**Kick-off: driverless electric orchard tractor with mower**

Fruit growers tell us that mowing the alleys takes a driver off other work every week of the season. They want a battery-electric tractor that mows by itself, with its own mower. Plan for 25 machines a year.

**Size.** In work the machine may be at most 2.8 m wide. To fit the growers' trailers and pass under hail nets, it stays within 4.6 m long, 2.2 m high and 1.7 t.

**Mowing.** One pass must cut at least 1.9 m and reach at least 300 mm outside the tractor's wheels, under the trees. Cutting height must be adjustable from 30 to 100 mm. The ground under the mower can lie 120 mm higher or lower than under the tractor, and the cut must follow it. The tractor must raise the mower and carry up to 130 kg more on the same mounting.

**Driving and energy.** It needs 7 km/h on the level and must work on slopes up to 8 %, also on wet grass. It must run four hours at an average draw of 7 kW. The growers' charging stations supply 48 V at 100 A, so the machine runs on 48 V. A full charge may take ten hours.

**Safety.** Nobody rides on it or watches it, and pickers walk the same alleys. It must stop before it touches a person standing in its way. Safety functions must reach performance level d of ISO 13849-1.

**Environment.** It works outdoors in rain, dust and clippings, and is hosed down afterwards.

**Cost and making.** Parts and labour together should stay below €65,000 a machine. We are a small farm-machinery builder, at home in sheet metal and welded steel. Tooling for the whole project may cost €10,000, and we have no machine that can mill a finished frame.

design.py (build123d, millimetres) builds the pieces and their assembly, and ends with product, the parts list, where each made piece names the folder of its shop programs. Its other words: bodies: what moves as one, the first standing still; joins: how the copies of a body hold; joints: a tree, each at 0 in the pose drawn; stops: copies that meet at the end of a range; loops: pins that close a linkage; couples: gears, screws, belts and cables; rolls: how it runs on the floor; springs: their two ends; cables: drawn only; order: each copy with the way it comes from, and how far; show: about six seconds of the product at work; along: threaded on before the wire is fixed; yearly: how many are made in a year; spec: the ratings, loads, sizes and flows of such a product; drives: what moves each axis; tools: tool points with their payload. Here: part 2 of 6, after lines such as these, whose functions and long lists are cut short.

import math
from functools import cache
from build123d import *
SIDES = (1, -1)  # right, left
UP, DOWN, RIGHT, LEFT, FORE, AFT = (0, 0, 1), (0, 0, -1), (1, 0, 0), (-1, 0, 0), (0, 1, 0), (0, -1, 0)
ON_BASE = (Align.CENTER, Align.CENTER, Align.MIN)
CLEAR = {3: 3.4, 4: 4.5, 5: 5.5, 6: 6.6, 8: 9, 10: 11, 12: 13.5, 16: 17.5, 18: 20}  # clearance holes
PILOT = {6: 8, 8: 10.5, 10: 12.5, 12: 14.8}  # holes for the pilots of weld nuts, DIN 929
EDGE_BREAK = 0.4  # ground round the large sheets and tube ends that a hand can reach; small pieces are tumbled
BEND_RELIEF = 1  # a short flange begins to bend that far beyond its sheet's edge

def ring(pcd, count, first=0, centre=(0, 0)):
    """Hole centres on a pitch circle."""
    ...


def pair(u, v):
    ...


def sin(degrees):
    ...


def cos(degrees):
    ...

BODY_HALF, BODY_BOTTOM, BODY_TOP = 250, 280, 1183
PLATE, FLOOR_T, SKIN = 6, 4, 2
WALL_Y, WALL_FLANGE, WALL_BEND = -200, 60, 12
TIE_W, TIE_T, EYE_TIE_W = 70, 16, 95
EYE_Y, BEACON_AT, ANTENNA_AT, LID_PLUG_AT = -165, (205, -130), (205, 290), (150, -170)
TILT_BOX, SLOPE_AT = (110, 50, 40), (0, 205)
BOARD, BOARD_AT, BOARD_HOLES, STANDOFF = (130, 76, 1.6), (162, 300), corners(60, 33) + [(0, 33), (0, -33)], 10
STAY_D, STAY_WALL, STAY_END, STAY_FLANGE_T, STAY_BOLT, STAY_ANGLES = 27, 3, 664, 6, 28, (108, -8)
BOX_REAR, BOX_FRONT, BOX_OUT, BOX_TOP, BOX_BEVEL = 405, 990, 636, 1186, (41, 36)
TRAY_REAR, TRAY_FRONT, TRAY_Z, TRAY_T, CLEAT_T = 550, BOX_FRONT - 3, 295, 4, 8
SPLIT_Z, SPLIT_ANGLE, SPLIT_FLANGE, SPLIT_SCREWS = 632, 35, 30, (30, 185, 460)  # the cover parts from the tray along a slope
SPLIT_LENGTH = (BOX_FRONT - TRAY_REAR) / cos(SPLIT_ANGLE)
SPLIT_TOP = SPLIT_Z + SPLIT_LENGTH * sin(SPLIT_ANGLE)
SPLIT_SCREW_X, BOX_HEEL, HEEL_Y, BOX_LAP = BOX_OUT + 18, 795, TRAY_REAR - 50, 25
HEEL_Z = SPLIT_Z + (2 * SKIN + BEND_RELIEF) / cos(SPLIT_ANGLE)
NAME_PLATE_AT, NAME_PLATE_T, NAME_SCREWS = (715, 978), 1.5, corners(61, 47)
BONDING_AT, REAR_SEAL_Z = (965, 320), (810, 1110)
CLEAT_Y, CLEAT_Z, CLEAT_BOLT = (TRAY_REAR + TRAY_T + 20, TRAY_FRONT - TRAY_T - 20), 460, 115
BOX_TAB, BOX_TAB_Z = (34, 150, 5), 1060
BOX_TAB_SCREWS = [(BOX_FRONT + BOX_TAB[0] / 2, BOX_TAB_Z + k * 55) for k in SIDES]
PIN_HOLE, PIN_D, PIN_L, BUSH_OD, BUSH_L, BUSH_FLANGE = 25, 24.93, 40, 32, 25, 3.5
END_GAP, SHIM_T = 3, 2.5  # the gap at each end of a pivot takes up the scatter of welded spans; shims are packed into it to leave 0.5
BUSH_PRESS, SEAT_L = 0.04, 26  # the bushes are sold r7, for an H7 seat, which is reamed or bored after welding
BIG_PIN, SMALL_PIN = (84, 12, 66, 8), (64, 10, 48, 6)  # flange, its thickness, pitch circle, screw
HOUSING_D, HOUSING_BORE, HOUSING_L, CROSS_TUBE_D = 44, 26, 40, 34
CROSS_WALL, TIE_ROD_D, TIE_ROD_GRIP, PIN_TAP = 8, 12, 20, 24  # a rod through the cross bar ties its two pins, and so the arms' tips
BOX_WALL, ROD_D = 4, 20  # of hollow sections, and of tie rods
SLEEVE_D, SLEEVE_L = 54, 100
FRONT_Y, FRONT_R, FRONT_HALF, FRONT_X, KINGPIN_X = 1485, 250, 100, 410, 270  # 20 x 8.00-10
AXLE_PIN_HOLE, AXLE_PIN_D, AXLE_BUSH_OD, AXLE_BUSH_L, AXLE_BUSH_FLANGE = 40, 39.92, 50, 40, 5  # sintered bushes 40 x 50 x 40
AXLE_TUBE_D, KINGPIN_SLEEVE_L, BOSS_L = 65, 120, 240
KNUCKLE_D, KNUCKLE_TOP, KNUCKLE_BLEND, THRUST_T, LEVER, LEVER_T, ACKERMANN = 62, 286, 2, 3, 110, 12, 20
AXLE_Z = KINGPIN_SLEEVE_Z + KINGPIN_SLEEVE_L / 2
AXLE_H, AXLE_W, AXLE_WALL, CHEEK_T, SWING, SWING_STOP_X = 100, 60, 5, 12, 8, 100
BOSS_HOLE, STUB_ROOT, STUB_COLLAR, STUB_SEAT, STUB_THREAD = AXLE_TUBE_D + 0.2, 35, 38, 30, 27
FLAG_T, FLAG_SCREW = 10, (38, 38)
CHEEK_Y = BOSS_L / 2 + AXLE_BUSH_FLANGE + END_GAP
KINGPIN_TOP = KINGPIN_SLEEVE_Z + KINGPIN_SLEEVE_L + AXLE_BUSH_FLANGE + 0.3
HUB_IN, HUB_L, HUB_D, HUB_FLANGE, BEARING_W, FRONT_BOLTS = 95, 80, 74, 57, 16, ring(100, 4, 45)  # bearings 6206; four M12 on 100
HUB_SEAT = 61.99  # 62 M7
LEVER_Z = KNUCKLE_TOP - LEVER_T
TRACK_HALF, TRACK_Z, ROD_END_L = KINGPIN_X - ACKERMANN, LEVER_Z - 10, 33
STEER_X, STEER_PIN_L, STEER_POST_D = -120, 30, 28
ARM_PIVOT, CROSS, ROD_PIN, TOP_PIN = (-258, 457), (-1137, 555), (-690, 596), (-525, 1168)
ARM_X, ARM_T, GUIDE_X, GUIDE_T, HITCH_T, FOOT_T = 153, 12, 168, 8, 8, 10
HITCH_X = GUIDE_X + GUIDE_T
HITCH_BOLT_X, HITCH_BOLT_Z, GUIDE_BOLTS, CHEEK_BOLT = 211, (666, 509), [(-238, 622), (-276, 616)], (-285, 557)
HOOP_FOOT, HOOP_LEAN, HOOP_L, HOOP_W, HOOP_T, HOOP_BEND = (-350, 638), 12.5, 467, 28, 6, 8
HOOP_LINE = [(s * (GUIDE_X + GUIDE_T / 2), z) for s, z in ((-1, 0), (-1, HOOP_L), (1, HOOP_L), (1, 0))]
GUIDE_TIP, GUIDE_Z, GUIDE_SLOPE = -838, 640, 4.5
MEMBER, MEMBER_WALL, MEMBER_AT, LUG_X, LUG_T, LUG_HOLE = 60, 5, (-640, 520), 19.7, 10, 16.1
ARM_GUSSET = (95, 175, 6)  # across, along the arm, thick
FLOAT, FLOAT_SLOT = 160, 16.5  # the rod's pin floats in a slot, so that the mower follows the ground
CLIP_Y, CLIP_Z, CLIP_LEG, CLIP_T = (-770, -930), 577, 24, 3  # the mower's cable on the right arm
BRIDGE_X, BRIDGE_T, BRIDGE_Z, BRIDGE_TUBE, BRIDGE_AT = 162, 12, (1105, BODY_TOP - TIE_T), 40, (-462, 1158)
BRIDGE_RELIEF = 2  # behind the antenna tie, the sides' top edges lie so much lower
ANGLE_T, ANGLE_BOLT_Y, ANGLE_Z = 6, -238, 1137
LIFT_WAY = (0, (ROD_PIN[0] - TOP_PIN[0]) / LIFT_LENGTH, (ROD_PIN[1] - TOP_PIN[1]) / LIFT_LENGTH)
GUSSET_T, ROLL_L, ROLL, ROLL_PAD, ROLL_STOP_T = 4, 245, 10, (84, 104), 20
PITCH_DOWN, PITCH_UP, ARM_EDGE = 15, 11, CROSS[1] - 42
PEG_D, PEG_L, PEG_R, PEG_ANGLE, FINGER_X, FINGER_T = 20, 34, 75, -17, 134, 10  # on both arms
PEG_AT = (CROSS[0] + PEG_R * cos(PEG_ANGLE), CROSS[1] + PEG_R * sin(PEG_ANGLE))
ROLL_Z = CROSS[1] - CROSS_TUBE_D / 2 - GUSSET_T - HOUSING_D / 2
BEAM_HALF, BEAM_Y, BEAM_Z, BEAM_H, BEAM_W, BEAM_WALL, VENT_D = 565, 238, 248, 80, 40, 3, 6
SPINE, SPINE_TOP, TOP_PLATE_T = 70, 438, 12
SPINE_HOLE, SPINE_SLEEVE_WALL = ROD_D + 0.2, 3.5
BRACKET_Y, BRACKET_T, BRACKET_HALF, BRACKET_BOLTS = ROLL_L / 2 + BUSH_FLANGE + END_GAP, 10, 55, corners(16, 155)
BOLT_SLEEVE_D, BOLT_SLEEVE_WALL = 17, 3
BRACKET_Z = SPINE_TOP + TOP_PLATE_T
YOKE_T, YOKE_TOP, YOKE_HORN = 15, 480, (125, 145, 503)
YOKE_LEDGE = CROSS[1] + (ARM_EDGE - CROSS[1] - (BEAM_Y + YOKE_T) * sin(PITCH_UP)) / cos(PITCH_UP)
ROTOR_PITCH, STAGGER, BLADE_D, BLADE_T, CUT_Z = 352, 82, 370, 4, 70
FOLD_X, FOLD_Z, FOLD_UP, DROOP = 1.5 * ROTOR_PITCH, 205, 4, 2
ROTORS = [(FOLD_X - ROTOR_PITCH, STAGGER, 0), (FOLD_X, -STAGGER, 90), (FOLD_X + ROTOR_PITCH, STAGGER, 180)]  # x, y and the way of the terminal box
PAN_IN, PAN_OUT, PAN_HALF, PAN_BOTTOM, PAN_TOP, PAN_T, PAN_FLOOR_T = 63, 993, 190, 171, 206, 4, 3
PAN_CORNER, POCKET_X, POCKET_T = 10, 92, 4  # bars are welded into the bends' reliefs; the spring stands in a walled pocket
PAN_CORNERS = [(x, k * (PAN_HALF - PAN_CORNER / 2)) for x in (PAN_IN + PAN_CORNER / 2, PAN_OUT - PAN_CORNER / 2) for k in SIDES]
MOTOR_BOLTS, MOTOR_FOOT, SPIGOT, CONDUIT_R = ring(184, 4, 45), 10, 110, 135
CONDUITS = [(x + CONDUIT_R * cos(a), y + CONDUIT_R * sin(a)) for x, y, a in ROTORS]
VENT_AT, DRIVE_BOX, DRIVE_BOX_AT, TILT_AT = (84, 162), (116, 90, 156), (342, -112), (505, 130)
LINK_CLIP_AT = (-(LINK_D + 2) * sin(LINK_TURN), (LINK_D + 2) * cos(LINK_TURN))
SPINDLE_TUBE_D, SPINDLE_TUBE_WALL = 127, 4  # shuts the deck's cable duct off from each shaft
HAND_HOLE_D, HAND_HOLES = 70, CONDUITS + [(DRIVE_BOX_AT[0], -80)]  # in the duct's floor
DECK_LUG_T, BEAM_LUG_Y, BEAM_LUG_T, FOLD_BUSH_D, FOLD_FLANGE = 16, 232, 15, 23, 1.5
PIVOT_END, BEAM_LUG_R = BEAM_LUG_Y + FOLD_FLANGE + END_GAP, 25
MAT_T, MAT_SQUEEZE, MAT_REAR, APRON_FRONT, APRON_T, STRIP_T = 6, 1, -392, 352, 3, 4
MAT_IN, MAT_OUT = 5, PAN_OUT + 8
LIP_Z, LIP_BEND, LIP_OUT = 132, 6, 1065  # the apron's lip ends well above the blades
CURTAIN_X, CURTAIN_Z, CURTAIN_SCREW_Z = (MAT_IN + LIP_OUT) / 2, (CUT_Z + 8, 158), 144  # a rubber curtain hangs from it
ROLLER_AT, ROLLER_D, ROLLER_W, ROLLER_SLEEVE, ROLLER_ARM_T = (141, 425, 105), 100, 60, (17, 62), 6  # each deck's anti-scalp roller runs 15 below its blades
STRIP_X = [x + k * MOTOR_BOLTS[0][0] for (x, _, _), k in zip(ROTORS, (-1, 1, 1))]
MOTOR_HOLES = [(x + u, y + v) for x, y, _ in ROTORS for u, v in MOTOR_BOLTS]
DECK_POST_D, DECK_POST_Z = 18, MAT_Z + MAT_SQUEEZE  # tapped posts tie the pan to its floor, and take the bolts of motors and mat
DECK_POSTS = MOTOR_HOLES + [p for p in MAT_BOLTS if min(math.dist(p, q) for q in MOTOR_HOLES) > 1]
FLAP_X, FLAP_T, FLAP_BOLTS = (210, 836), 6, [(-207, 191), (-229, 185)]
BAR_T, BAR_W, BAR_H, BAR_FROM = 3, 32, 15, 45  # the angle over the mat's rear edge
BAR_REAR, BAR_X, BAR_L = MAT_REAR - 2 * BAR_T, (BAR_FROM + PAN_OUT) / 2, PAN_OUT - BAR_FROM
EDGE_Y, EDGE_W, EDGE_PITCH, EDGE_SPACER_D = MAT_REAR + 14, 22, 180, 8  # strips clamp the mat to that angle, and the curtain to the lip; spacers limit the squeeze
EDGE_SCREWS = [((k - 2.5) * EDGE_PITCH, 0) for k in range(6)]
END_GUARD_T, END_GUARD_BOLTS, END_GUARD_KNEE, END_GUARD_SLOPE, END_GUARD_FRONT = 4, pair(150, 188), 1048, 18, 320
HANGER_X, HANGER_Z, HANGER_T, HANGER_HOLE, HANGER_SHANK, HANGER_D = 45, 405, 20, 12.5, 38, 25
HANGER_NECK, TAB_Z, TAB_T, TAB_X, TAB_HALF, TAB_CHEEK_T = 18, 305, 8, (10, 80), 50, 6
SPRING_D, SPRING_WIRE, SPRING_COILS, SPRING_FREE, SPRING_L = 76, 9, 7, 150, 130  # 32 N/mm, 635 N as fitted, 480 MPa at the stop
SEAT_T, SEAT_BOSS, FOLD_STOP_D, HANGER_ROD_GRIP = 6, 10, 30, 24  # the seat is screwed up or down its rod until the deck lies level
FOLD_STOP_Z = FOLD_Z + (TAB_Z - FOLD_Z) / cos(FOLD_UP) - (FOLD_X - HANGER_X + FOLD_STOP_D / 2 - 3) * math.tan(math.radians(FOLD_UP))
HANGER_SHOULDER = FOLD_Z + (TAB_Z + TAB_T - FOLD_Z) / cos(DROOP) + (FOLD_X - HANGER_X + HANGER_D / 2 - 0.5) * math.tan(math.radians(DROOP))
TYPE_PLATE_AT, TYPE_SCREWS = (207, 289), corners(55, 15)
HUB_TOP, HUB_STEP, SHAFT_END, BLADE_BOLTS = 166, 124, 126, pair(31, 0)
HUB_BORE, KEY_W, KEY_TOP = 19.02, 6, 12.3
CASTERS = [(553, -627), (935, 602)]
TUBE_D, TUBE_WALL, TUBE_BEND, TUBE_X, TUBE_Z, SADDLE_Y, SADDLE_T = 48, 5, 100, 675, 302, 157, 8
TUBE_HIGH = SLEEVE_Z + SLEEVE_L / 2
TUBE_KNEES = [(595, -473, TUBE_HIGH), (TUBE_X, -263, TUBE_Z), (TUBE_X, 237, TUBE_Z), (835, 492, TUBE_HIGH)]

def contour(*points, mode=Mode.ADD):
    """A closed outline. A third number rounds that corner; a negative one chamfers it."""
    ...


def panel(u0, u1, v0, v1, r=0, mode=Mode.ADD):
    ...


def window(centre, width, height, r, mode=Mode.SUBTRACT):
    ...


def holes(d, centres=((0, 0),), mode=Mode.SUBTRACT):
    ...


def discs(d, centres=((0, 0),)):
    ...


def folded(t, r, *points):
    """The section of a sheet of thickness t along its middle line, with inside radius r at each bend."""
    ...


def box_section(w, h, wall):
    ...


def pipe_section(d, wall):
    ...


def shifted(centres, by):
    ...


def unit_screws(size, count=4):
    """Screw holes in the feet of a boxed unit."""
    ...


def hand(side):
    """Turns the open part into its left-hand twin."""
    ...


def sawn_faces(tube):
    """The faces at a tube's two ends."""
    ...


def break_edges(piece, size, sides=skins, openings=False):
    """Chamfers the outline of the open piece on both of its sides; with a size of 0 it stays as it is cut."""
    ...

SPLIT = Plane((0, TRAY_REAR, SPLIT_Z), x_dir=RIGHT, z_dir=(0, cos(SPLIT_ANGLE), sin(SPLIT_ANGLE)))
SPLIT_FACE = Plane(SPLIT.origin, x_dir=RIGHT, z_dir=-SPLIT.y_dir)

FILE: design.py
def make_tray_cleat():  # welded on its outer side and ends only, so that it lies flat on the body
    with BuildPart() as cleat:
        with BuildSketch():
            Rectangle(40, 2 * CLEAT_BOLT + 50)
            holes(12.5, [(0, CLEAT_BOLT), (0, -CLEAT_BOLT)])
        extrude(amount=CLEAT_T)
    return cleat.part


def split_flange(t, way, hole):
    """The flange along the slope, on the upper (way -1) or lower sheet."""
    with BuildSketch(SPLIT.offset(2)) as section:
        folded(t, t, (BOX_OUT - t / 2, way * 15), (BOX_OUT - t / 2, way * t / 2), (BOX_OUT + SPLIT_FLANGE, way * t / 2))
    extrude(section.sketch, amount=SPLIT_LENGTH - 14, dir=SPLIT.z_dir)
    with BuildSketch(SPLIT_FACE) as screws:
        discs(hole, [(SPLIT_SCREW_X, run) for run in SPLIT_SCREWS])
    extrude(screws.sketch, amount=t, both=True, mode=Mode.SUBTRACT)


def make_tray_side(side=1, broken=EDGE_BREAK):
    drop = (2 * TRAY_T + BEND_RELIEF) / cos(SPLIT_ANGLE)
    with BuildPart() as sheet:
        with BuildSketch(Plane.YZ.offset(BOX_OUT - TRAY_T)):
            contour((TRAY_REAR, TRAY_Z, 6), (BOX_FRONT, TRAY_Z, 6), (BOX_FRONT, SPLIT_TOP - drop), (TRAY_REAR, SPLIT_Z - drop))
            holes(6, [BONDING_AT])
        extrude(amount=TRAY_T)
        split_flange(TRAY_T, 1, CLEAR[6])
        break_edges(sheet, broken)
        hand(side)
    return sheet.part


def box_roof(inset):
    """The line over a battery box, that far inside its skin: from the body to the bevel's lower edge."""
    slant = inset * math.tan(math.atan2(BOX_BEVEL[1], BOX_BEVEL[0]) / 2), inset * math.tan(math.atan2(*BOX_BEVEL) / 2)
    return [(BODY_HALF + SKIN, BOX_TOP - inset), (BOX_OUT - BOX_BEVEL[0] - slant[0], BOX_TOP - inset), (BOX_OUT - inset, BOX_TOP - BOX_BEVEL[1] - slant[1])]


def make_box_cover(side=1, broken=EDGE_BREAK):
    waist = BOX_TOP - 80
    with BuildPart() as cover:
        with BuildSketch(Plane.XZ.offset(-BOX_FRONT)):
            folded(SKIN, SKIN, *box_roof(SKIN / 2), (BOX_OUT - SKIN / 2, waist))
        extrude(amount=BOX_FRONT - BOX_REAR, dir=AFT)
        with BuildSketch(Plane.YZ.offset(BOX_OUT - SKIN)):
            contour((BOX_REAR, waist), (BOX_REAR, BOX_HEEL), (HEEL_Y, HEEL_Z), (TRAY_REAR, HEEL_Z), (BOX_FRONT, SPLIT_TOP + HEEL_Z - SPLIT_Z), (BOX_FRONT, waist))
            holes(3, shifted(NAME_SCREWS, NAME_PLATE_AT))
        extrude(amount=SKIN)
        split_flange(SKIN, -1, 7.5)
        break_edges(cover, broken)
        hand(side)
    return cover.part


def box_end(bottom, broken):
    inner, top, outer = box_roof(SKIN)
    with BuildPart() as end:
        with BuildSketch():
            contour(inner, (*top, 2.5), (*outer, 2.5), (outer[0], bottom), (inner[0], bottom))
        extrude(amount=SKIN / 2, both=True)
        break_edges(end, broken)
    return end.part


def make_box_rear(broken=EDGE_BREAK):
    return box_end(BOX_HEEL + 12, broken)


def make_box_heel():  # shuts the box toward the wheel, and laps over the tray's rear wall
    rear, low, lip = BOX_REAR + SKIN / 2, HEEL_Z + SKIN / 2, TRAY_REAR - SKIN / 2 - 0.5
    with BuildPart() as heel:
        with BuildSketch(Plane.YZ):
            folded(SKIN, SKIN, (rear, BOX_HEEL + 12), (rear, BOX_HEEL), (HEEL_Y + 0.5, low), (lip, low), (lip, SPLIT_Z - 10 - BOX_LAP))
        extrude(amount=(BOX_OUT - BODY_HALF) / 2 - SKIN, both=True)
    return heel.part


def make_box_front(broken=EDGE_BREAK):
    return box_end(SPLIT_TOP + 3, broken)


def make_box_tab():  # holds the cover's inner side to the body
    with BuildPart() as tab:
        with BuildSketch():
            Rectangle(*BOX_TAB[:2])
            holes(8, [(0, z - BOX_TAB_Z) for _, z in BOX_TAB_SCREWS])
        extrude(amount=BOX_TAB[2])
    return tab.part


def make_name_plate():
    with BuildPart() as plate:
        with BuildSketch():
            RectangleRounded(140, 112, 6)
            holes(CLEAR[3], NAME_SCREWS)
        extrude(amount=NAME_PLATE_T)
    return plate.part


def make_stop_board():
    with BuildPart() as board:
        with BuildSketch():
            Rectangle(*BOARD[:2])
            holes(3.2, BOARD_HOLES)
        extrude(amount=BOARD[2])
    return board.part


def make_stay_flange():
    with BuildPart() as flange:
        with BuildSketch():
            RectangleRounded(40, 2 * STAY_BOLT + 26, 4)
            holes(CLEAR[8], [(0, STAY_BOLT), (0, -STAY_BOLT)])
        extrude(amount=STAY_FLANGE_T)
    return flange.part


def make_stay_tube():
    with BuildPart() as tube:
        with BuildSketch():
            pipe_section(STAY_D, STAY_WALL)
        extrude(amount=STAY_END - BODY_HALF - STAY_FLANGE_T)
    return tube.part


# Pivots
def flanged_pin(flange, t, pcd, screw, tapped=False):
    r = TIE_ROD_D / 2
    tip = [(0, PIN_TAP - PIN_L), (r, PIN_TAP - PIN_L), (r, -PIN_L)] if tapped else [(0, -PIN_L)]
    with BuildPart() as pin:
        with BuildSketch(Plane.XZ):
            contour(*tip, (PIN_D / 2, -PIN_L, -1), (PIN_D / 2, 0), (flange / 2, 0, -0.5), (flange / 2, t, -1), (flange / 4 - 2, t), (flange / 4 - 3, t + 1), (0, t + 1))
        revolve(axis=Axis.Z)
        with BuildSketch():
            discs(CLEAR[screw], ring(pcd, 3))
        extrude(amount=t, mode=Mode.SUBTRACT)
    return pin.part


def make_cardan_pin():  # on the arms, the second pin is screwed onto the tie rod until its flange seats, and then bolted
    return flanged_pin(*BIG_PIN, tapped=True)


def make_pivot_pin():
    return flanged_pin(*SMALL_PIN)


def bush_seat(seat, stock, bore, end, way):
    """The corners of a seat from the tube's end inward, with stock left for the reamer. It ends in the drill's cone."""
    r = (seat - stock) / 2
    return [(r, end, -0.7 - stock / 2)] + ([(r, end + way * SEAT_L), (bore / 2, end + way * (SEAT_L + 0.3 * (seat - bore)))] if bore else [])


def bushed_tube(d, length, stock, bore=0, seat=BUSH_OD):
    """A turned tube with a seat for a bush at each end; bore is what lies between the seats, if they don't run through."""
    with BuildPart() as tube:
        with BuildSketch(Plane.XZ):
            contour((d / 2, 0, -1), (d / 2, length, -1), *bush_seat(seat, stock, bore, length, -1), *bush_seat(seat, stock, bore, 0, 1)[::-1])
        revolve(axis=Axis.Z)
    return tube.part


def make_caster_sleeve(stock=0):
    return bushed_tube(SLEEVE_D, SLEEVE_L, stock)


def make_kingpin_sleeve(stock=0):
    return bushed_tube(AXLE_TUBE_D, KINGPIN_SLEEVE_L, stock, seat=AXLE_BUSH_OD)


def make_axle_boss(stock=0):
    return bushed_tube(AXLE_TUBE_D, BOSS_L, stock, seat=AXLE_BUSH_OD)


def make_roll_shaft(stock=0):
    return bushed_tube(HOUSING_D, ROLL_L, stock, HOUSING_BORE)


def make_bush_housing(stock=0):
    with BuildPart() as housing:
        with BuildSketch(Plane.XZ):
            contour((HOUSING_BORE / 2, 0), (HOUSING_D / 2, 0, -1), (HOUSING_D / 2, HOUSING_L, -1), *bush_seat(BUSH_OD, stock, HOUSING_BORE, HOUSING_L, -1))
        revolve(axis=Axis.Z)
    return housing.part


# Front axle and steering
def make_axle_beam():
    with BuildPart() as beam:
        with BuildSketch(Plane.YZ):
            box_section(AXLE_W, AXLE_H, AXLE_WALL)
        extrude(amount=KINGPIN_X - 16, both=True)
        with Locations(*pair(KINGPIN_X, 0)):  # coped to the sleeves
            Cylinder(AXLE_TUBE_D / 2, 2 * AXLE_H, mode=Mode.SUBTRACT)
        Cylinder(BOSS_HOLE / 2, 2 * AXLE_W, rotation=(90, 0, 0), mode=Mode.SUBTRACT)
    return beam.part


def make_axle_pin():
    with BuildPart() as pin:
        with BuildSketch(Plane.XZ):
            tip = -2 * (CHEEK_Y + CHEEK_T) - 4
            contour((0, tip), (AXLE_PIN_D / 2, tip, -2), (AXLE_PIN_D / 2, FLAG_T + 6, -1), (0, FLAG_T + 6))
        revolve(axis=Axis.Z)
    return pin.part


def make_pin_flag():  # holds the axle's pin against turning and sliding
    x, y = FLAG_SCREW
    with BuildPart() as flag:
        with BuildSketch():
            contour((-32, -32, 30), (32, -32, 30), (x + 20, y + 2, 12), (x + 2, y + 20, 12), (-32, 32, 30))
            holes(AXLE_PIN_HOLE + 0.2)
            holes(CLEAR[10], [FLAG_SCREW])
        extrude(amount=FLAG_T)
    return flag.part


def make_actuator_lug():
    with BuildPart() as lug:
        with BuildSketch():
            contour((-45, -20), (45, -20), (45, 35), (26, LEVER + 22, 20), (-26, LEVER + 22, 20), (-45, 35))
        extrude(amount=LEVER_T)
    return lug.part


POST_L = AXLE_Z - AXLE_H / 2 - LEVER_T - LEVER_Z


def make_actuator_post():  # a stud for each eye of the steering actuator
    with BuildPart() as post:
        with BuildSketch(Plane.XZ):
            contour((0, 18 - STEER_PIN_L), (5, 18 - STEER_PIN_L), (5, -STEER_PIN_L), (10, -STEER_PIN_L, -1), (10, 0), (STEER_POST_D / 2, 0, -0.5), (STEER_POST_D / 2, POST_L, -1), (0, POST_L))
        revolve(axis=Axis.Z)
    return post.part


def make_kingpin():
    low, top = FRONT_R - 32, KINGPIN_TOP
    with BuildPart() as pin:
        with BuildSketch(Plane.XZ):
            contour((0, low), (KNUCKLE_D / 2, low, -1), (KNUCKLE_D / 2, KNUCKLE_TOP, -0.5), (AXLE_PIN_D / 2, KNUCKLE_TOP, KNUCKLE_BLEND), (AXLE_PIN_D / 2, top, -1), (8, top), (8, top - 30), (0, top - 30))
        revolve(axis=Axis.Z)
        with Locations((0, 0, FRONT_R)):
            Cylinder(STUB_ROOT / 2, 2 * KNUCKLE_D, rotation=(0, 90, 0), mode=Mode.SUBTRACT)
    return pin.part


def make_stub_axle():
    root, seat, r = KNUCKLE_D / 2, HUB_IN + HUB_L - 1, STUB_ROOT / 2 - 0.05
    with BuildPart() as stub:
        with BuildSketch(Plane.XZ):
            contour((0, -root), (r, -root, -1), (r, root), (STUB_COLLAR / 2, root, -0.5), (STUB_COLLAR / 2, HUB_IN, -0.5), (STUB_SEAT / 2, HUB_IN), (STUB_SEAT / 2, seat, -1), (8, seat), (8, seat + STUB_THREAD, -1.5), (0, seat + STUB_THREAD))
        revolve(axis=Axis.Z)
    return stub.part


def steering_lever(driven):
    """The lever on a kingpin; the right one has a second arm for the actuator."""
    nose = [(25, LEVER + 26, 22), (-25, LEVER + 26, 22)] if driven else [(24, 45, 22), (-24, 45, 22)]
    with BuildPart() as lever:
        with BuildSketch():
            contour((45, 0, 50), *nose, (-45, 0, 50), (-ACKERMANN - 18, -LEVER - 18, 15), (-ACKERMANN + 16, -LEVER - 18, 15))
            Circle(44)
            holes(KNUCKLE_D + 0.4)
            holes(12, [(-ACKERMANN, -LEVER)])
            if driven:
                holes(STEER_POST_D + 0.4, [(0, LEVER)])
        extrude(amount=LEVER_T)
    return lever.part


def make_right_lever():
    return steering_lever(True)


def make_left_lever():
    return steering_lever(False)


def make_front_hub():
    seat, r = HUB_SEAT / 2, HUB_D / 2
    with BuildPart() as hub:
        with BuildSketch(Plane.XZ):
            contour((seat, 0, -0.7), (r, 0, -1), (r, HUB_FLANGE - 12), (65, HUB_FLANGE - 12, -1), (65, HUB_FLANGE, -1), (r, HUB_FLANGE), (r, HUB_L, -1), (seat, HUB_L, -0.7), (seat, HUB_L - BEARING_W), (28, HUB_L - BEARING_W), (28, BEARING_W), (seat, BEARING_W))
        revolve(axis=Axis.Z)
        with BuildSketch():
            discs(12, FRONT_BOLTS)
        extrude(amount=HUB_L, mode=Mode.SUBTRACT)
    return hub.part


def make_bearing_spacer():
    with BuildPart() as spacer:
        with BuildSketch(Plane.XZ):
            panel(STUB_SEAT / 2 + 0.25, STUB_COLLAR / 2, 0, HUB_L - 2 * BEARING_W)
        revolve(axis=Axis.Z)
    return spacer.part


def make_track_rod():
    half = TRACK_HALF - ROD_END_L
    with BuildPart() as rod:
        with BuildSketch(Plane.XZ):
            contour((0, 28 - half), (6, 28 - half), (6, -half), (ROD_D / 2, -half, -1), (ROD_D / 2, half, -1), (6, half), (6, half - 28), (0, half - 28))
        revolve(axis=Axis.Z)
    return rod.part


# Hitch
def make_hitch_foot():
    with BuildPart() as foot:
        with BuildSketch():
            window((0, sum(HITCH_BOLT_Z) / 2 - 9), 2 * (HITCH_BOLT_X - HITCH_X - HITCH_T), 212, 2, Mode.ADD)
            holes(CLEAR[12], [(0, z) for z in HITCH_BOLT_Z])
        extrude(amount=FOOT_T)
    return foot.part


def make_hitch_cheek():
    with BuildPart() as cheek:
        with BuildSketch():
            contour((WALL_Y, 684), (-228, 684, 10), (-300, 640, 10), (-300, 418, 35), (-216, 418, 25), (WALL_Y, 473))
            holes(PIN_HOLE, [ARM_PIVOT])
            holes(SMALL_PIN[3], ring(SMALL_PIN[2], 3, 0, ARM_PIVOT))
            holes(CLEAR[10], GUIDE_BOLTS)
            holes(10, [CHEEK_BOLT])
        extrude(amount=HITCH_T)
    return cheek.part


def guide_top(y):
    return GUIDE_Z + (y - HOOP_FOOT[0]) * math.tan(math.radians(GUIDE_SLOPE))


def make_guide_plate(broken=EDGE_BREAK):
    root = WALL_Y - 15
    fore, aft = [(HOOP_FOOT[0] + run * cos(HOOP_LEAN), HOOP_FOOT[1] + run * sin(HOOP_LEAN)) for run in (HOOP_W / 2, -HOOP_W / 2 - 1.5)]  # a square seat for the hoop
    with BuildPart() as guide:
        with BuildSketch():
            contour((root, guide_top(root), 4), fore, aft, (aft[0], guide_top(aft[0])), (GUIDE_TIP, guide_top(GUIDE_TIP), 6), (GUIDE_TIP, 572, 10), (GUIDE_TIP + 90, 553, 20), (root, 591, 4))
            holes(CLEAR[10], GUIDE_BOLTS)
        extrude(amount=GUIDE_T)
        break_edges(guide, broken)
    return guide.part


def make_hoop():
    with BuildPart() as hoop:
        with BuildSketch(Plane.XZ):
            folded(HOOP_T, HOOP_BEND, *HOOP_LINE)
        extrude(amount=HOOP_W / 2, both=True)
    return hoop.part


def make_lift_arm(broken=EDGE_BREAK):
    tip, heel = CROSS[0] - 46, ARM_PIVOT[0] + 40
    with BuildPart() as arm:
        with BuildSketch():
            contour((tip, CROSS[1] + 43, 40), (-900, 612, 150), (heel, ARM_PIVOT[1] + 38, 36), (heel, ARM_PIVOT[1] - 46, 36), (-810, ARM_EDGE, 400), (tip, ARM_EDGE, 40))
            holes(HOUSING_D + 0.4, [ARM_PIVOT])
            holes(PIN_HOLE, [CROSS])
            holes(BIG_PIN[3], ring(BIG_PIN[2], 3, 0, CROSS))
            holes(6, [(y, CLIP_Z - CLIP_LEG) for y in CLIP_Y])
            holes(PEG_D + 0.3, [PEG_AT])
        extrude(amount=ARM_T)
        break_edges(arm, broken)
    return arm.part


PIVOT_HALF = HITCH_X - END_GAP - BUSH_FLANGE - HOUSING_L
CROSS_HALF = ARM_X - END_GAP - BUSH_FLANGE - HOUSING_L
TIE_ROD_HALF = ARM_X + ARM_T - PIN_L + TIE_ROD_GRIP


def make_pivot_tube():
    with BuildPart() as tube:
        with BuildSketch(Plane.YZ):
            pipe_section(CROSS_TUBE_D, BOX_WALL)
        extrude(amount=PIVOT_HALF, both=True)
    return tube.part


def make_cross_bar():
    with BuildPart() as bar:
        with BuildSketch(Plane.YZ):
            pipe_section(CROSS_TUBE_D, CROSS_WALL)
        extrude(amount=CROSS_HALF, both=True)
    return bar.part


def make_lift_member():
    with BuildPart() as member:
        with BuildSketch(Plane.YZ):
            box_section(MEMBER, MEMBER, MEMBER_WALL)
        extrude(amount=ARM_X, both=True)
    return member.part


def make_arm_gusset():  # leads a side load from an arm into the lift member
    across, along, t = ARM_GUSSET
    with BuildPart() as gusset:
        with BuildSketch():
            contour((0, 0, -8), (-across, 0), (-across, -12), (-12, -along), (0, -along))
        extrude(amount=t / 2, both=True)
    return gusset.part


def make_rod_lug():
    def along(run, aside=0):
        return ROD_PIN[0] + run * LIFT_WAY[1] + aside * LIFT_WAY[2], ROD_PIN[1] + run * LIFT_WAY[2] - aside * LIFT_WAY[1]

    y, z = MEMBER_AT[0] - MEMBER / 2, MEMBER_AT[1] + MEMBER / 2
    with BuildPart() as lug:
        with BuildSketch():
            contour((y, z - MEMBER + 2), (y, z), (y + MEMBER - 12, z), (*along(-24, -22), 20), (*along(-24, 24), 20), (*along(FLOAT + 24, 24), 20), (*along(FLOAT + 24, -24), 20))
            with Locations(along(FLOAT / 2)):
                SlotOverall(FLOAT + 16, FLOAT_SLOT, rotation=math.degrees(math.atan2(LIFT_WAY[2], LIFT_WAY[1])), mode=Mode.SUBTRACT)
        extrude(amount=LUG_T)
    return lug.part


def make_bridge_side(broken=EDGE_BREAK):
    low, high = BRIDGE_Z
    tail, nose = ANTENNA_AT[1] + TIE_W / 2, BRIDGE_AT[0] - 28
    with BuildPart() as sheet:
        with BuildSketch():  # it rests in the wall's slot, and its tail lies between the antenna tie and a keeper
            contour((tail, high - 30, 8), (tail, high, -4), (tail - TIE_W, high), (tail - TIE_W - 10, high - BRIDGE_RELIEF), (-270, high - BRIDGE_RELIEF, 60), (nose, 1190, 6), (nose, 1130, 6), (-265, low, 60), (WALL_Y + 80, low))
            holes(CLEAR[12], [(ANGLE_BOLT_Y, ANGLE_Z)])
        extrude(amount=BRIDGE_T)
        break_edges(sheet, broken)
    return sheet.part


def make_bridge_tube():
    with BuildPart() as tube:
        with BuildSketch(Plane.YZ):
            box_section(BRIDGE_TUBE, BRIDGE_TUBE, BOX_WALL)
        extrude(amount=BRIDGE_X, both=True)
    return tube.part


def make_top_lug():
    y, z = BRIDGE_AT[0] - BRIDGE_TUBE / 2, BRIDGE_AT[1] + BRIDGE_TUBE / 2
    with BuildPart() as lug:
        with BuildSketch():
            contour((y, z - 38), (y, z), (y + 34, z), (y + 14, z + 18, 10), (TOP_PIN[0] - 21, TOP_PIN[1] + 23, 19), (TOP_PIN[0] - 21, TOP_PIN[1] - 20, 19))
            holes(LUG_HOLE, [TOP_PIN])
        extrude(amount=LUG_T)
    return lug.part


def make_bridge_angle():
    across, out = HITCH_BOLT_X - BRIDGE_X - BRIDGE_T, WALL_Y - ANGLE_BOLT_Y
    with BuildPart() as angle:
        with BuildSketch():
            folded(ANGLE_T, 8, (across + 21, -ANGLE_T / 2), (ANGLE_T / 2, -ANGLE_T / 2), (ANGLE_T / 2, -out - 24))
        extrude(amount=32, both=True)
        with Locations((across, 0, 0)):
            Cylinder(CLEAR[12] / 2, 4 * ANGLE_T, rotation=(90, 0, 0), mode=Mode.SUBTRACT)
        with Locations((0, -out, 0)):
            Cylinder(CLEAR[12] / 2, 4 * ANGLE_T, rotation=(0, 90, 0), mode=Mode.SUBTRACT)
    return angle.part


def make_cross_gusset():
    right = [(16, -105), (CROSS_HALF - 1, -14), (CROSS_HALF - 1, 14), (16, 105)]
    with BuildPart() as gusset:
        with BuildSketch():
            contour(*[(*p, 5) for p in right], *[(-x, y, 5) for x, y in right[::-1]])
        extrude(amount=GUSSET_T)
    return gusset.part


def make_cross_web():
    r = CROSS_TUBE_D / 2
    with BuildPart() as web:
        with BuildSketch():
            contour((-40, -r), (40, -r), (30, 31, 28), (-30, 31, 28))
            with Locations((0, -r)):
                SlotOverall(4 * r + 0.4, 2 * r + 0.4, rotation=90, mode=Mode.SUBTRACT)
        extrude(amount=4, both=True)
    return web.part


def make_pitch_finger():  # comes down on a peg when the mower's nose drops
    angle = PEG_ANGLE + PITCH_DOWN

    def along(run, above):
        return run * cos(angle) - above * sin(angle), run * sin(angle) + above * cos(angle)

    with BuildPart() as finger:
        with BuildSketch():
            contour((*along(PEG_R - 18, PEG_D / 2), 8), (*along(PEG_R + 12, PEG_D / 2), 3), (*along(PEG_R + 12, PEG_D / 2 + 22), 10), (-33, 36, 32), (-33, -33, 32), (24, -33, 25))
            holes(HOUSING_D + 0.4)
        extrude(amount=FINGER_T)
    return finger.part


def make_pitch_peg():  # passes through the arm, and is welded on both faces
    with BuildPart() as peg:
        Cylinder(PEG_D / 2, PEG_L, align=ON_BASE)
    return peg.part


def make_cross_collar():
    r, rim = HOUSING_D / 2, 36
    with BuildPart() as collar:
        with BuildSketch():
            contour((-rim, r), (rim, r), (rim, -rim, rim - 1), (-rim, -rim, rim - 1))
            with Locations((0, r)):
                SlotOverall(4 * r + 0.4, 2 * r + 0.4, rotation=90, mode=Mode.SUBTRACT)
        extrude(amount=4, both=True)
    return collar.part


# Mower frame
def make_cross_beam(type_plate=False, broken=EDGE_BREAK):
    with BuildPart() as beam:
        with BuildSketch(Plane.YZ):
            box_section(BEAM_W, BEAM_H, BEAM_WALL)
        extrude(amount=BEAM_HALF, both=True)
        Cylinder(VENT_D / 2, BEAM_H, align=(Align.CENTER, Align.CENTER, Align.MAX), mode=Mode.SUBTRACT)  # vent and drain
        if type_plate:
            with BuildSketch(Plane.XZ):
                discs(3, shifted(TYPE_SCREWS, (-TYPE_PLATE_AT[0], TYPE_PLATE_AT[1] - BEAM_Z - BEAM_H / 2)))
            extrude(amount=-BEAM_W, mode=Mode.SUBTRACT)
        break_edges(beam, broken, sawn_faces)
    return beam.part


def make_beam_cap():
    with BuildPart() as cap:
        with BuildSketch():
            RectangleRounded(BEAM_W - 2, BEAM_H - 2, 5)
        extrude(amount=3)
    return cap.part


POST_RUN, SPINE_RUN = SPINE_TOP - SPINE / 2 - BEAM_Z - BEAM_H, BEAM_Y - SPINE / 2  # along the middle lines


def make_frame_post():
    with BuildPart() as post:
        with BuildSketch():
            box_section(SPINE, SPINE, BOX_WALL)
        extrude(amount=POST_RUN + SPINE)
        split(bisect_by=Plane((0, 0, POST_RUN), z_dir=(0, -1, 1)), keep=Keep.BOTTOM)
    return post.part

def make_spine():
    with BuildPart() as spine:
        with BuildSketch(Plane.XZ):
            box_section(SPINE, SPINE, BOX_WALL)
        extrude(amount=SPINE_RUN + SPINE, both=True)
        for k in SIDES:
            split(bisect_by=Plane((0, k * SPINE_RUN, 0), z_dir=(0, k, -1)), keep=Keep.BOTTOM)
        with Locations((0, 0, HANGER_Z - SPINE_TOP + SPINE / 2)):
            Cylinder(SPINE_HOLE / 2, 2 * SPINE, rotation=(0, 90, 0), mode=Mode.SUBTRACT)
        with Locations(*BRACKET_BOLTS):
            Cylinder(BOLT_SLEEVE_D / 2 + 0.1, 2 * SPINE, mode=Mode.SUBTRACT)
        with Locations(LINK_CLIP_AT):
            Cylinder(3, SPINE, align=(Align.CENTER, Align.CENTER, Align.MAX), mode=Mode.SUBTRACT)
    return spine.part


def make_spine_sleeve():  # keeps the hanger bolt from crushing the spine
    with BuildPart() as sleeve:
        with BuildSketch(Plane.YZ):
            pipe_section(ROD_D, SPINE_SLEEVE_WALL)
        extrude(amount=SPINE / 2, both=True)
    return sleeve.part


def make_bolt_sleeve():  # does the same for the top plate's bolts
    with BuildPart() as sleeve:
        with BuildSketch():
            pipe_section(BOLT_SLEEVE_D, BOLT_SLEEVE_WALL)
        extrude(amount=SPINE)
    return sleeve.part


def make_yoke(broken=EDGE_BREAK):
    inner, outer, top = YOKE_HORN
    tip = ARM_X + ARM_T + 13
    right = [(SPINE / 2, 385, 10), (tip, 432, 10), (tip, YOKE_LEDGE, 3), (outer, YOKE_LEDGE), (outer, top, 3), (inner, top, 3), (inner, YOKE_TOP, 4), (48, YOKE_TOP, 4), (32, ROLL_Z + 1, 36)]
    with BuildPart() as yoke:
        with BuildSketch():
            contour(*right, *[(-p[0], *p[1:]) for p in right[::-1]])
            holes(24, [(0, ROLL_Z - BIG_PIN[2] / 2)])  # for the spanner, to the roll pin's lowest screw
        extrude(amount=YOKE_T)
        break_edges(yoke, broken)
    return yoke.part


def make_frame_gusset():
    right = [(40, BEAM_Z + 3, 10), (110, 282, 15), (110, 312, 15), (SPINE / 2 - 2, 366, 4)]
    with BuildPart() as gusset:
        with BuildSketch():
            contour(*right, *[(-x, z, r) for x, z, r in right[::-1]])
        extrude(amount=4)
    return gusset.part


def make_top_plate(broken=EDGE_BREAK):
    with BuildPart() as plate:
        with BuildSketch():
            RectangleRounded(2 * BRACKET_HALF, 392, 4)
            holes(CLEAR[10], BRACKET_BOLTS)
        extrude(amount=TOP_PLATE_T)
        break_edges(plate, broken)
    return plate.part


def make_roll_bracket():  # both are welded to the top plate, and then reamed in line
    rise = ROLL_Z - BRACKET_Z
    with BuildPart() as bracket:
        with BuildSketch():
            contour((-BRACKET_HALF, 0), (BRACKET_HALF, 0), (BRACKET_HALF, rise + 40, 16), (-BRACKET_HALF, rise + 40, 16))
            holes(PIN_HOLE, [(0, rise)])
            holes(BIG_PIN[3], ring(BIG_PIN[2], 3, -90, (0, rise)))
        extrude(amount=BRACKET_T)
    return bracket.part


def make_roll_stop():  # at full roll an ear lies flat under the cross bar's gusset
    r = HOUSING_D / 2
    inner, outer = [(x * cos(ROLL) + r * sin(ROLL), ROLL_Z + r * cos(ROLL) - x * sin(ROLL)) for x in ROLL_PAD]
    right = [(BRACKET_HALF, BRACKET_Z), (outer[0] + 8, outer[1] - 16, 8), outer, inner, (22, BRACKET_Z + 21, 30)]
    with BuildPart() as stop:
        with BuildSketch():
            contour(*right, *[(-p[0], *p[1:]) for p in right[::-1]])
        extrude(amount=ROLL_STOP_T / 2, both=True)
    return stop.part


def make_beam_lug():
    top, r = BEAM_Z - FOLD_Z, BEAM_LUG_R
    with BuildPart() as lug:
        with BuildSketch():
            contour((-36, top), (-36, top - 8), (-r, top - 16, 8), (-r, -r, r), (r, -r, r), (r, top - 16, 8), (36, top - 8), (36, top))
            holes(FOLD_BUSH_D)
        extrude(amount=BEAM_LUG_T)
        with BuildSketch(Plane.YZ):  # for the grease nipple
            discs(6, [(0, BEAM_LUG_T / 2)])
        extrude(amount=-r, mode=Mode.SUBTRACT)
    return lug.part


def make_type_plate():
    with BuildPart() as plate:
        with BuildSketch():
            RectangleRounded(122, 42, 3)
            holes(CLEAR[3], TYPE_SCREWS)
        extrude(amount=1)
    return plate.part


def make_hanger_eye():
    with BuildPart() as eye:
        with BuildSketch():
            contour((-13, -HANGER_SHANK), (13, -HANGER_SHANK), (22, -6, 20), (22, 22, 20), (-22, 22, 20), (-22, -6, 20))
            holes(HANGER_HOLE)
        extrude(amount=HANGER_T / 2, both=True)
    return eye.part


def make_hanger_socket():  # its neck passes through the deck's tab, and its shoulder ends the droop
    top, deep = HANGER_Z - HANGER_SHANK, FOLD_STOP_Z + HANGER_ROD_GRIP + 4
    with BuildPart() as socket:
        with BuildSketch(Plane.XZ):
            contour((6, FOLD_STOP_Z), (HANGER_NECK / 2, FOLD_STOP_Z, -0.5), (HANGER_NECK / 2, HANGER_SHOULDER), (HANGER_D / 2, HANGER_SHOULDER, -0.5), (HANGER_D / 2, top, -1), (0, top), (0, deep), (6, deep))
        revolve(axis=Axis.Z)
    return socket.part


def make_spring_seat():  # tapped for the hanger's rod, and turned by a pin spanner from below
    boss, top = SPRING_D / 2 - SPRING_WIRE - 0.5, SEAT_T + SEAT_BOSS
    with BuildPart() as seat:
        with BuildSketch(Plane.XZ):
            contour((6, 0), (SPRING_D / 2, 0, -0.5), (SPRING_D / 2, SEAT_T, -0.5), (boss, SEAT_T), (boss, top, -1), (6, top))
        revolve(axis=Axis.Z)
        with BuildSketch():
            discs(6, pair(20, 0))
        extrude(amount=top, mode=Mode.SUBTRACT)
    return seat.part


def make_deck_spring():
    with BuildPart() as spring:
        with BuildSketch():
            pipe_section(SPRING_D, SPRING_WIRE)
        extrude(amount=SPRING_L)
    return spring.part


# Decks. The left pan is the right one turned half round.
DECK_UNIT_SCREWS = shifted(unit_screws(DRIVE_BOX, 2), DRIVE_BOX_AT) + shifted(unit_screws(TILT_BOX, 2), TILT_AT)


def make_deck_pan():
    mid, top = PAN_T / 2, PAN_TOP - PAN_T / 2
    with BuildPart() as pan:
        with BuildSketch(Plane.YZ.offset(FOLD_X)):
            folded(PAN_T, PAN_T, (mid - PAN_HALF, PAN_BOTTOM), (mid - PAN_HALF, top), (PAN_HALF - mid, top), (PAN_HALF - mid, PAN_BOTTOM))
        extrude(amount=(PAN_OUT - PAN_IN) / 2 - PAN_CORNER, both=True)
        with BuildSketch(Plane.XZ):
            folded(PAN_T, PAN_T, (PAN_IN + mid, PAN_BOTTOM), (PAN_IN + mid, top), (PAN_OUT - mid, top), (PAN_OUT - mid, PAN_BOTTOM))
        extrude(amount=PAN_HALF - PAN_CORNER, both=True)
        with BuildSketch():
            panel(0, POCKET_X, -TAB_HALF, TAB_HALF)
        extrude(amount=PAN_TOP, mode=Mode.SUBTRACT)
        with BuildSketch(Plane.XY.offset(PAN_TOP)):
            discs(SPIGOT + 0.4, [r[:2] for r in ROTORS])
            discs(CLEAR[8], MOTOR_HOLES)
            discs(20, CONDUITS + [VENT_AT])
            discs(50, [DRIVE_BOX_AT])
            discs(PILOT[6], DECK_UNIT_SCREWS)
        extrude(amount=-PAN_T, mode=Mode.SUBTRACT)
        with BuildSketch(Plane.YZ.offset(PAN_OUT)):
            discs(PILOT[8], END_GUARD_BOLTS)
        extrude(amount=-PAN_T, mode=Mode.SUBTRACT)
    return pan.part


def make_deck_floor():
    with BuildPart() as floor:
        with BuildSketch():
            panel(PAN_IN + PAN_T, PAN_OUT - PAN_T, PAN_T - PAN_HALF, PAN_HALF - PAN_T)
            panel(0, POCKET_X, -TAB_HALF, TAB_HALF, mode=Mode.SUBTRACT)
            with Locations(*PAN_CORNERS):
                Rectangle(PAN_CORNER, PAN_CORNER, mode=Mode.SUBTRACT)
            holes(SPINDLE_TUBE_D - 2 * SPINDLE_TUBE_WALL, [r[:2] for r in ROTORS])
            holes(HAND_HOLE_D, HAND_HOLES)
            holes(DECK_POST_D + 0.4, DECK_POSTS)
        extrude(amount=PAN_FLOOR_T)
    return floor.part


def make_pan_corner():  # welded all round and dressed, so that the cable duct is tight
    with BuildPart() as corner:
        Box(PAN_CORNER, PAN_CORNER, PAN_TOP - PAN_BOTTOM, align=ON_BASE)
    return corner.part


def make_pocket_wall():  # with the tab's cheeks it shuts the duct off from the spring's pocket
    half = TAB_HALF - TAB_CHEEK_T
    with BuildPart() as wall:
        with BuildSketch():
            panel(-half, half, PAN_BOTTOM, PAN_TOP)
        extrude(amount=POCKET_T)
    return wall.part


def make_spindle_tube():
    with BuildPart() as tube:
        with BuildSketch():
            pipe_section(SPINDLE_TUBE_D, SPINDLE_TUBE_WALL)
        extrude(amount=PAN_TOP - PAN_T - PAN_BOTTOM - PAN_FLOOR_T)
    return tube.part


def make_deck_post():
    with BuildPart() as post:
        with BuildSketch():
            Circle(DECK_POST_D / 2)
            holes(8)
        extrude(amount=PAN_TOP - PAN_T - DECK_POST_Z)
    return post.part


def make_apron(side=1, broken=EDGE_BREAK):  # covers the blades in front, and holds the curtain further from them than it is long
    mid, face, waist = PAN_BOTTOM - APRON_T / 2, APRON_FRONT - APRON_T / 2, CURTAIN_Z[1]
    with BuildPart() as apron:
        with BuildSketch(Plane.YZ.offset(MAT_IN)):
            folded(APRON_T, LIP_BEND, (PAN_HALF - PAN_T, mid), (face, mid), (face, waist))
        extrude(amount=MAT_OUT - MAT_IN)
        with BuildSketch(Plane.XZ.offset(-face)):
            contour((MAT_IN, waist), (MAT_IN, LIP_Z, 3), (LIP_OUT, LIP_Z, 8), (LIP_OUT, waist, 8))
            holes(5, shifted(EDGE_SCREWS, (CURTAIN_X, CURTAIN_SCREW_Z)))
        extrude(amount=APRON_T / 2, both=True)
        break_edges(apron, broken)
        hand(side)
    return apron.part


def make_curtain():  # stops what the blades throw forward, and gives way to grass and prunings; y runs down from its screws
    half = (LIP_OUT - MAT_IN) / 2 - 2
    with BuildPart() as curtain:
        with BuildSketch():
            panel(-half, half, *(CURTAIN_SCREW_Z - z for z in CURTAIN_Z[::-1]), 5)
            holes(EDGE_SPACER_D + 0.5, EDGE_SCREWS)
        extrude(amount=MAT_T)
    return curtain.part


def make_edge_strip(broken=EDGE_BREAK):
    with BuildPart() as strip:
        with BuildSketch():
            RectangleRounded(BAR_L, EDGE_W, 4)
            holes(CLEAR[5], EDGE_SCREWS)
        extrude(amount=STRIP_T)
        break_edges(strip, broken)
    return strip.part


def make_roller_arm():  # stands on the apron, against the pan's front wall
    (_, y, z), top, r = ROLLER_AT, PAN_TOP - PAN_T, 22
    with BuildPart() as arm:
        with BuildSketch():
            contour((PAN_HALF, PAN_BOTTOM), (APRON_FRONT + 20, PAN_BOTTOM, 8), (y - r, z - r, 20), (y + r, z - r, 20), (y + r, z + r, 40), (y - r, top, 30), (PAN_HALF, top))
            holes(12.5, [(y, z)])
        extrude(amount=ROLLER_ARM_T / 2, both=True)
    return arm.part


def make_deck_lug():
    low = PAN_BOTTOM + 3 - FOLD_Z
    with BuildPart() as lug:
        with BuildSketch():
            contour((-48, low), (48, low), (48, -10), (16, 22, 18), (-16, 22, 18), (-48, -10))
            holes(12)
        extrude(amount=DECK_LUG_T)
    return lug.part


def make_pivot_sleeve():
    with BuildPart() as sleeve:
        with BuildSketch(Plane.XZ):
            contour((6.1, 0), (9.96, 0, -0.8), (9.96, PIVOT_END - PAN_HALF - DECK_LUG_T, -0.8), (6.1, PIVOT_END - PAN_HALF - DECK_LUG_T))
        revolve(axis=Axis.Z)
    return sleeve.part


def make_hanger_tab():
    with BuildPart() as tab:
        with BuildSketch():
            panel(*TAB_X, -TAB_HALF, TAB_HALF, 2)
            with Locations((HANGER_X + 1.3, 0)):
                SlotOverall(HANGER_NECK + 13, HANGER_NECK + 1.5, mode=Mode.SUBTRACT)
        extrude(amount=TAB_T)
    return tab.part


def make_tab_cheek():  # two of them line the pan's pocket, and carry the tab over the spring
    inner, outer = TAB_X
    with BuildPart() as cheek:
        with BuildSketch():
            contour((inner + 8, TAB_Z), (outer, TAB_Z), (outer, PAN_TOP), (POCKET_X, PAN_TOP), (POCKET_X, PAN_BOTTOM), (PAN_IN - 15, PAN_BOTTOM, 5))
        extrude(amount=TAB_CHEEK_T / 2, both=True)
    return cheek.part


def make_mat(side=1):
    with BuildPart() as mat:
        with BuildSketch():
            panel(MAT_IN, MAT_OUT, MAT_REAR, PAN_HALF - 2 * PAN_T)
            holes(60, [(x, side * y) for x, y, _ in ROTORS])
            holes(DECK_POST_D + 6, [(x, side * y) for x, y in DECK_POSTS])
            holes(HAND_HOLE_D + 12, [(x, side * y) for x, y in HAND_HOLES])
            window((MAT_IN, 0), 2 * (POCKET_X - POCKET_T - MAT_IN), SPRING_D + 10, SPRING_D / 2)  # round the spring
            holes(EDGE_SPACER_D + 0.5, shifted(EDGE_SCREWS, (BAR_X, EDGE_Y)))
        extrude(amount=MAT_T)
        hand(side)
    return mat.part


def make_mat_strip(broken=EDGE_BREAK):
    with BuildPart() as strip:
        with BuildSketch():
            RectangleRounded(STRIP_X[-1] - STRIP_X[0] + 50, 44, 5)
            holes(CLEAR[8], [(x - FOLD_X, 0) for x in STRIP_X])
        extrude(amount=STRIP_T)
        break_edges(strip, broken)
    return strip.part


def make_flap_lug():
    tip = FLAP_BOLTS[-1][0] - 13
    with BuildPart() as lug:
        with BuildSketch():
            contour((-PAN_HALF, PAN_BOTTOM + 2), (-PAN_HALF, PAN_TOP - 2), (FLAP_BOLTS[0][0] - 4, PAN_TOP - 2, 10), (tip, PAN_TOP - 11, 8), (tip, PAN_BOTTOM + 2, 8))
            holes(CLEAR[8], FLAP_BOLTS)
        extrude(amount=FLAP_T / 2, both=True)
    return lug.part


def make_flap_arm():
    heel, low, tip, hook = -PAN_HALF - 3, PAN_BOTTOM + BAR_T, BAR_REAR - 6, PAN_BOTTOM + BAR_T - BAR_H + 2
    with BuildPart() as arm:
        with BuildSketch():
            contour((heel, low), (heel, PAN_TOP, 4), (heel - 28, PAN_TOP, 30), (tip, low + 9, 10), (tip, hook, 2), (BAR_REAR, hook), (BAR_REAR, low))
            holes(CLEAR[8], FLAP_BOLTS)
        extrude(amount=FLAP_T / 2, both=True)
    return arm.part


def make_flap_bar(broken=EDGE_BREAK):
    mid, face = PAN_BOTTOM + BAR_T / 2, BAR_REAR + BAR_T / 2
    with BuildPart() as bar:
        with BuildSketch(Plane.YZ):
            folded(BAR_T, BAR_T, (BAR_REAR + BAR_W, mid), (face, mid), (face, PAN_BOTTOM + BAR_T - BAR_H))
        extrude(amount=BAR_L / 2, both=True)
        with BuildSketch(Plane.XY.offset(PAN_BOTTOM)):
            discs(5, shifted(EDGE_SCREWS, (0, EDGE_Y)))
        extrude(amount=BAR_T, mode=Mode.SUBTRACT)
        break_edges(bar, broken)
    return bar.part


def make_end_guard(side=1, broken=EDGE_BREAK):
    t, stub = END_GUARD_T, 10
    mid, knee = PAN_BOTTOM + t / 2, END_GUARD_KNEE
    slope = Plane((knee, 0, mid), x_dir=(cos(END_GUARD_SLOPE), 0, -sin(END_GUARD_SLOPE)), z_dir=(sin(END_GUARD_SLOPE), 0, cos(END_GUARD_SLOPE)))
    with BuildPart() as guard:
        with BuildSketch(Plane.XZ.offset(-END_GUARD_FRONT)):
            folded(t, t, (PAN_OUT + 2 * t + BEND_RELIEF, mid), (knee, mid), (knee + stub * cos(END_GUARD_SLOPE), mid - stub * sin(END_GUARD_SLOPE)))
        extrude(amount=END_GUARD_FRONT - MAT_REAR + 6)
        with BuildSketch(slope):
            contour((stub, MAT_REAR - 6), (100, -360, 30), (195, -190, 30), (195, END_GUARD_FRONT, 20), (stub, END_GUARD_FRONT))
        extrude(amount=t / 2, both=True)
        with BuildSketch(Plane.XZ):
            folded(t, t, (PAN_OUT + t / 2, PAN_TOP - 3), (PAN_OUT + t / 2, mid), (PAN_OUT + 4 * t, mid))
        extrude(amount=PAN_HALF - 12, both=True)
        with BuildSketch(Plane.YZ.offset(PAN_OUT)):
            discs(CLEAR[8], END_GUARD_BOLTS)
        extrude(amount=t, mode=Mode.SUBTRACT)
        break_edges(guard, broken)
        hand(side)
    return guard.part


def make_blade_hub():  # for a 19 mm shaft with a 6 mm key
    foot = CUT_Z + BLADE_T
    with BuildPart() as hub:
        with BuildSketch(Plane.XZ):
            contour((13, CUT_Z + 0.5), (18, CUT_Z + 0.5, -0.5), (18, foot), (42, foot, -0.5), (42, foot + 12, -1), (22, foot + 12), (22, HUB_TOP, -1), (HUB_BORE / 2, HUB_TOP, -0.5), (HUB_BORE / 2, HUB_STEP), (13, HUB_STEP))
        revolve(axis=Axis.Z)
        with BuildSketch(Plane.XY.offset(HUB_STEP)):
            panel(0, KEY_TOP, -KEY_W / 2, KEY_W / 2)
        extrude(amount=HUB_TOP - HUB_STEP, mode=Mode.SUBTRACT)
        with BuildSketch(Plane.XY.offset(foot)):
            discs(8, BLADE_BOLTS)
        extrude(amount=12, mode=Mode.SUBTRACT)
    return hub.part


BLADE_EDGE, BLADE_BACK, BLADE_LAND, BLADE_BEVEL, BLADE_ROOT = 36, 28, 0.4, 30, 95
WING_X, WING_KNEE, WING_L, WING_ANGLE, WING_BEND = (112, 176), 35, 18, 25, 12  # a wing behind each edge lifts the grass to it
BLADE_TIP = math.sqrt((BLADE_D / 2) ** 2 - BLADE_EDGE**2)


def make_blade():  # turns clockwise as seen from above, which tightens the hub screw
    half = [(BLADE_TIP, BLADE_BACK, 4), (BLADE_TIP, -BLADE_EDGE), (BLADE_ROOT + 12, -BLADE_EDGE), (BLADE_ROOT, -BLADE_BACK, 10)]
    wing = [(0, BLADE_T / 2), (WING_KNEE, BLADE_T / 2), (WING_KNEE + WING_L * cos(WING_ANGLE), BLADE_T / 2 + WING_L * sin(WING_ANGLE))]
    run = (BLADE_T - BLADE_LAND) / math.tan(math.radians(BLADE_BEVEL))
    with BuildPart() as blade:
        with BuildSketch():
            contour(*half, *[(-p[0], -p[1], *p[2:]) for p in half])
            holes(36.3)
            holes(CLEAR[8], BLADE_BOLTS)
        extrude(amount=BLADE_T)
        for k in SIDES:
            with BuildSketch(Plane.YZ):
                contour((k * BLADE_EDGE, BLADE_LAND), (k * BLADE_EDGE, BLADE_T), (k * (BLADE_EDGE - run), BLADE_T))
            extrude(amount=-k * BLADE_D, mode=Mode.SUBTRACT)
            with BuildSketch(Plane.YZ.offset(k * sum(WING_X) / 2)):
                folded(BLADE_T, WING_BEND, *[(k * y, z) for y, z in wing])
            extrude(amount=(WING_X[1] - WING_X[0]) / 2, both=True)
    return blade.part


# Casters
def caster_line(side=1):
    """The corners of a caster tube's middle line; its ends stop short of the sleeves' axes."""
    knees = [Vector(side * x, y, z) for x, y, z in TUBE_KNEES]
    rear, front = (Vector(side * x, y, TUBE_HIGH) for x, y in CASTERS)
    return [rear + (knees[0] - rear).normalized() * 16, *knees, front + (knees[-1] - front).normalized() * 16]


def make_caster_tube(side=1):
    line = caster_line(side)
    with BuildPart() as tube:
        with BuildLine() as path:
            FilletPolyline(*line, radius=TUBE_BEND)
        with BuildSketch(Plane(line[0], z_dir=line[1] - line[0])):
            pipe_section(TUBE_D, TUBE_WALL)
        sweep(path=path.wires()[0])
        with Locations(*[(side * x, y, TUBE_HIGH) for x, y in CASTERS]):  # coped to the sleeves
            Cylinder(SLEEVE_D / 2, SLEEVE_L, mode=Mode.SUBTRACT)
    return tube.part


def make_saddle():
    seat = TUBE_Z - PAN_TOP
    right = [(44, 10, 4), (48, 0), (75, 0), (75, 8, 6), (35, seat - 2, 3)]
    with BuildPart() as saddle:
        with BuildSketch():
            contour(*right, *[(-p[0], *p[1:]) for p in right[::-1]])
            holes(TUBE_D + 0.2, [(0, seat)])
        extrude(amount=SADDLE_T / 2, both=True)
    return saddle.part
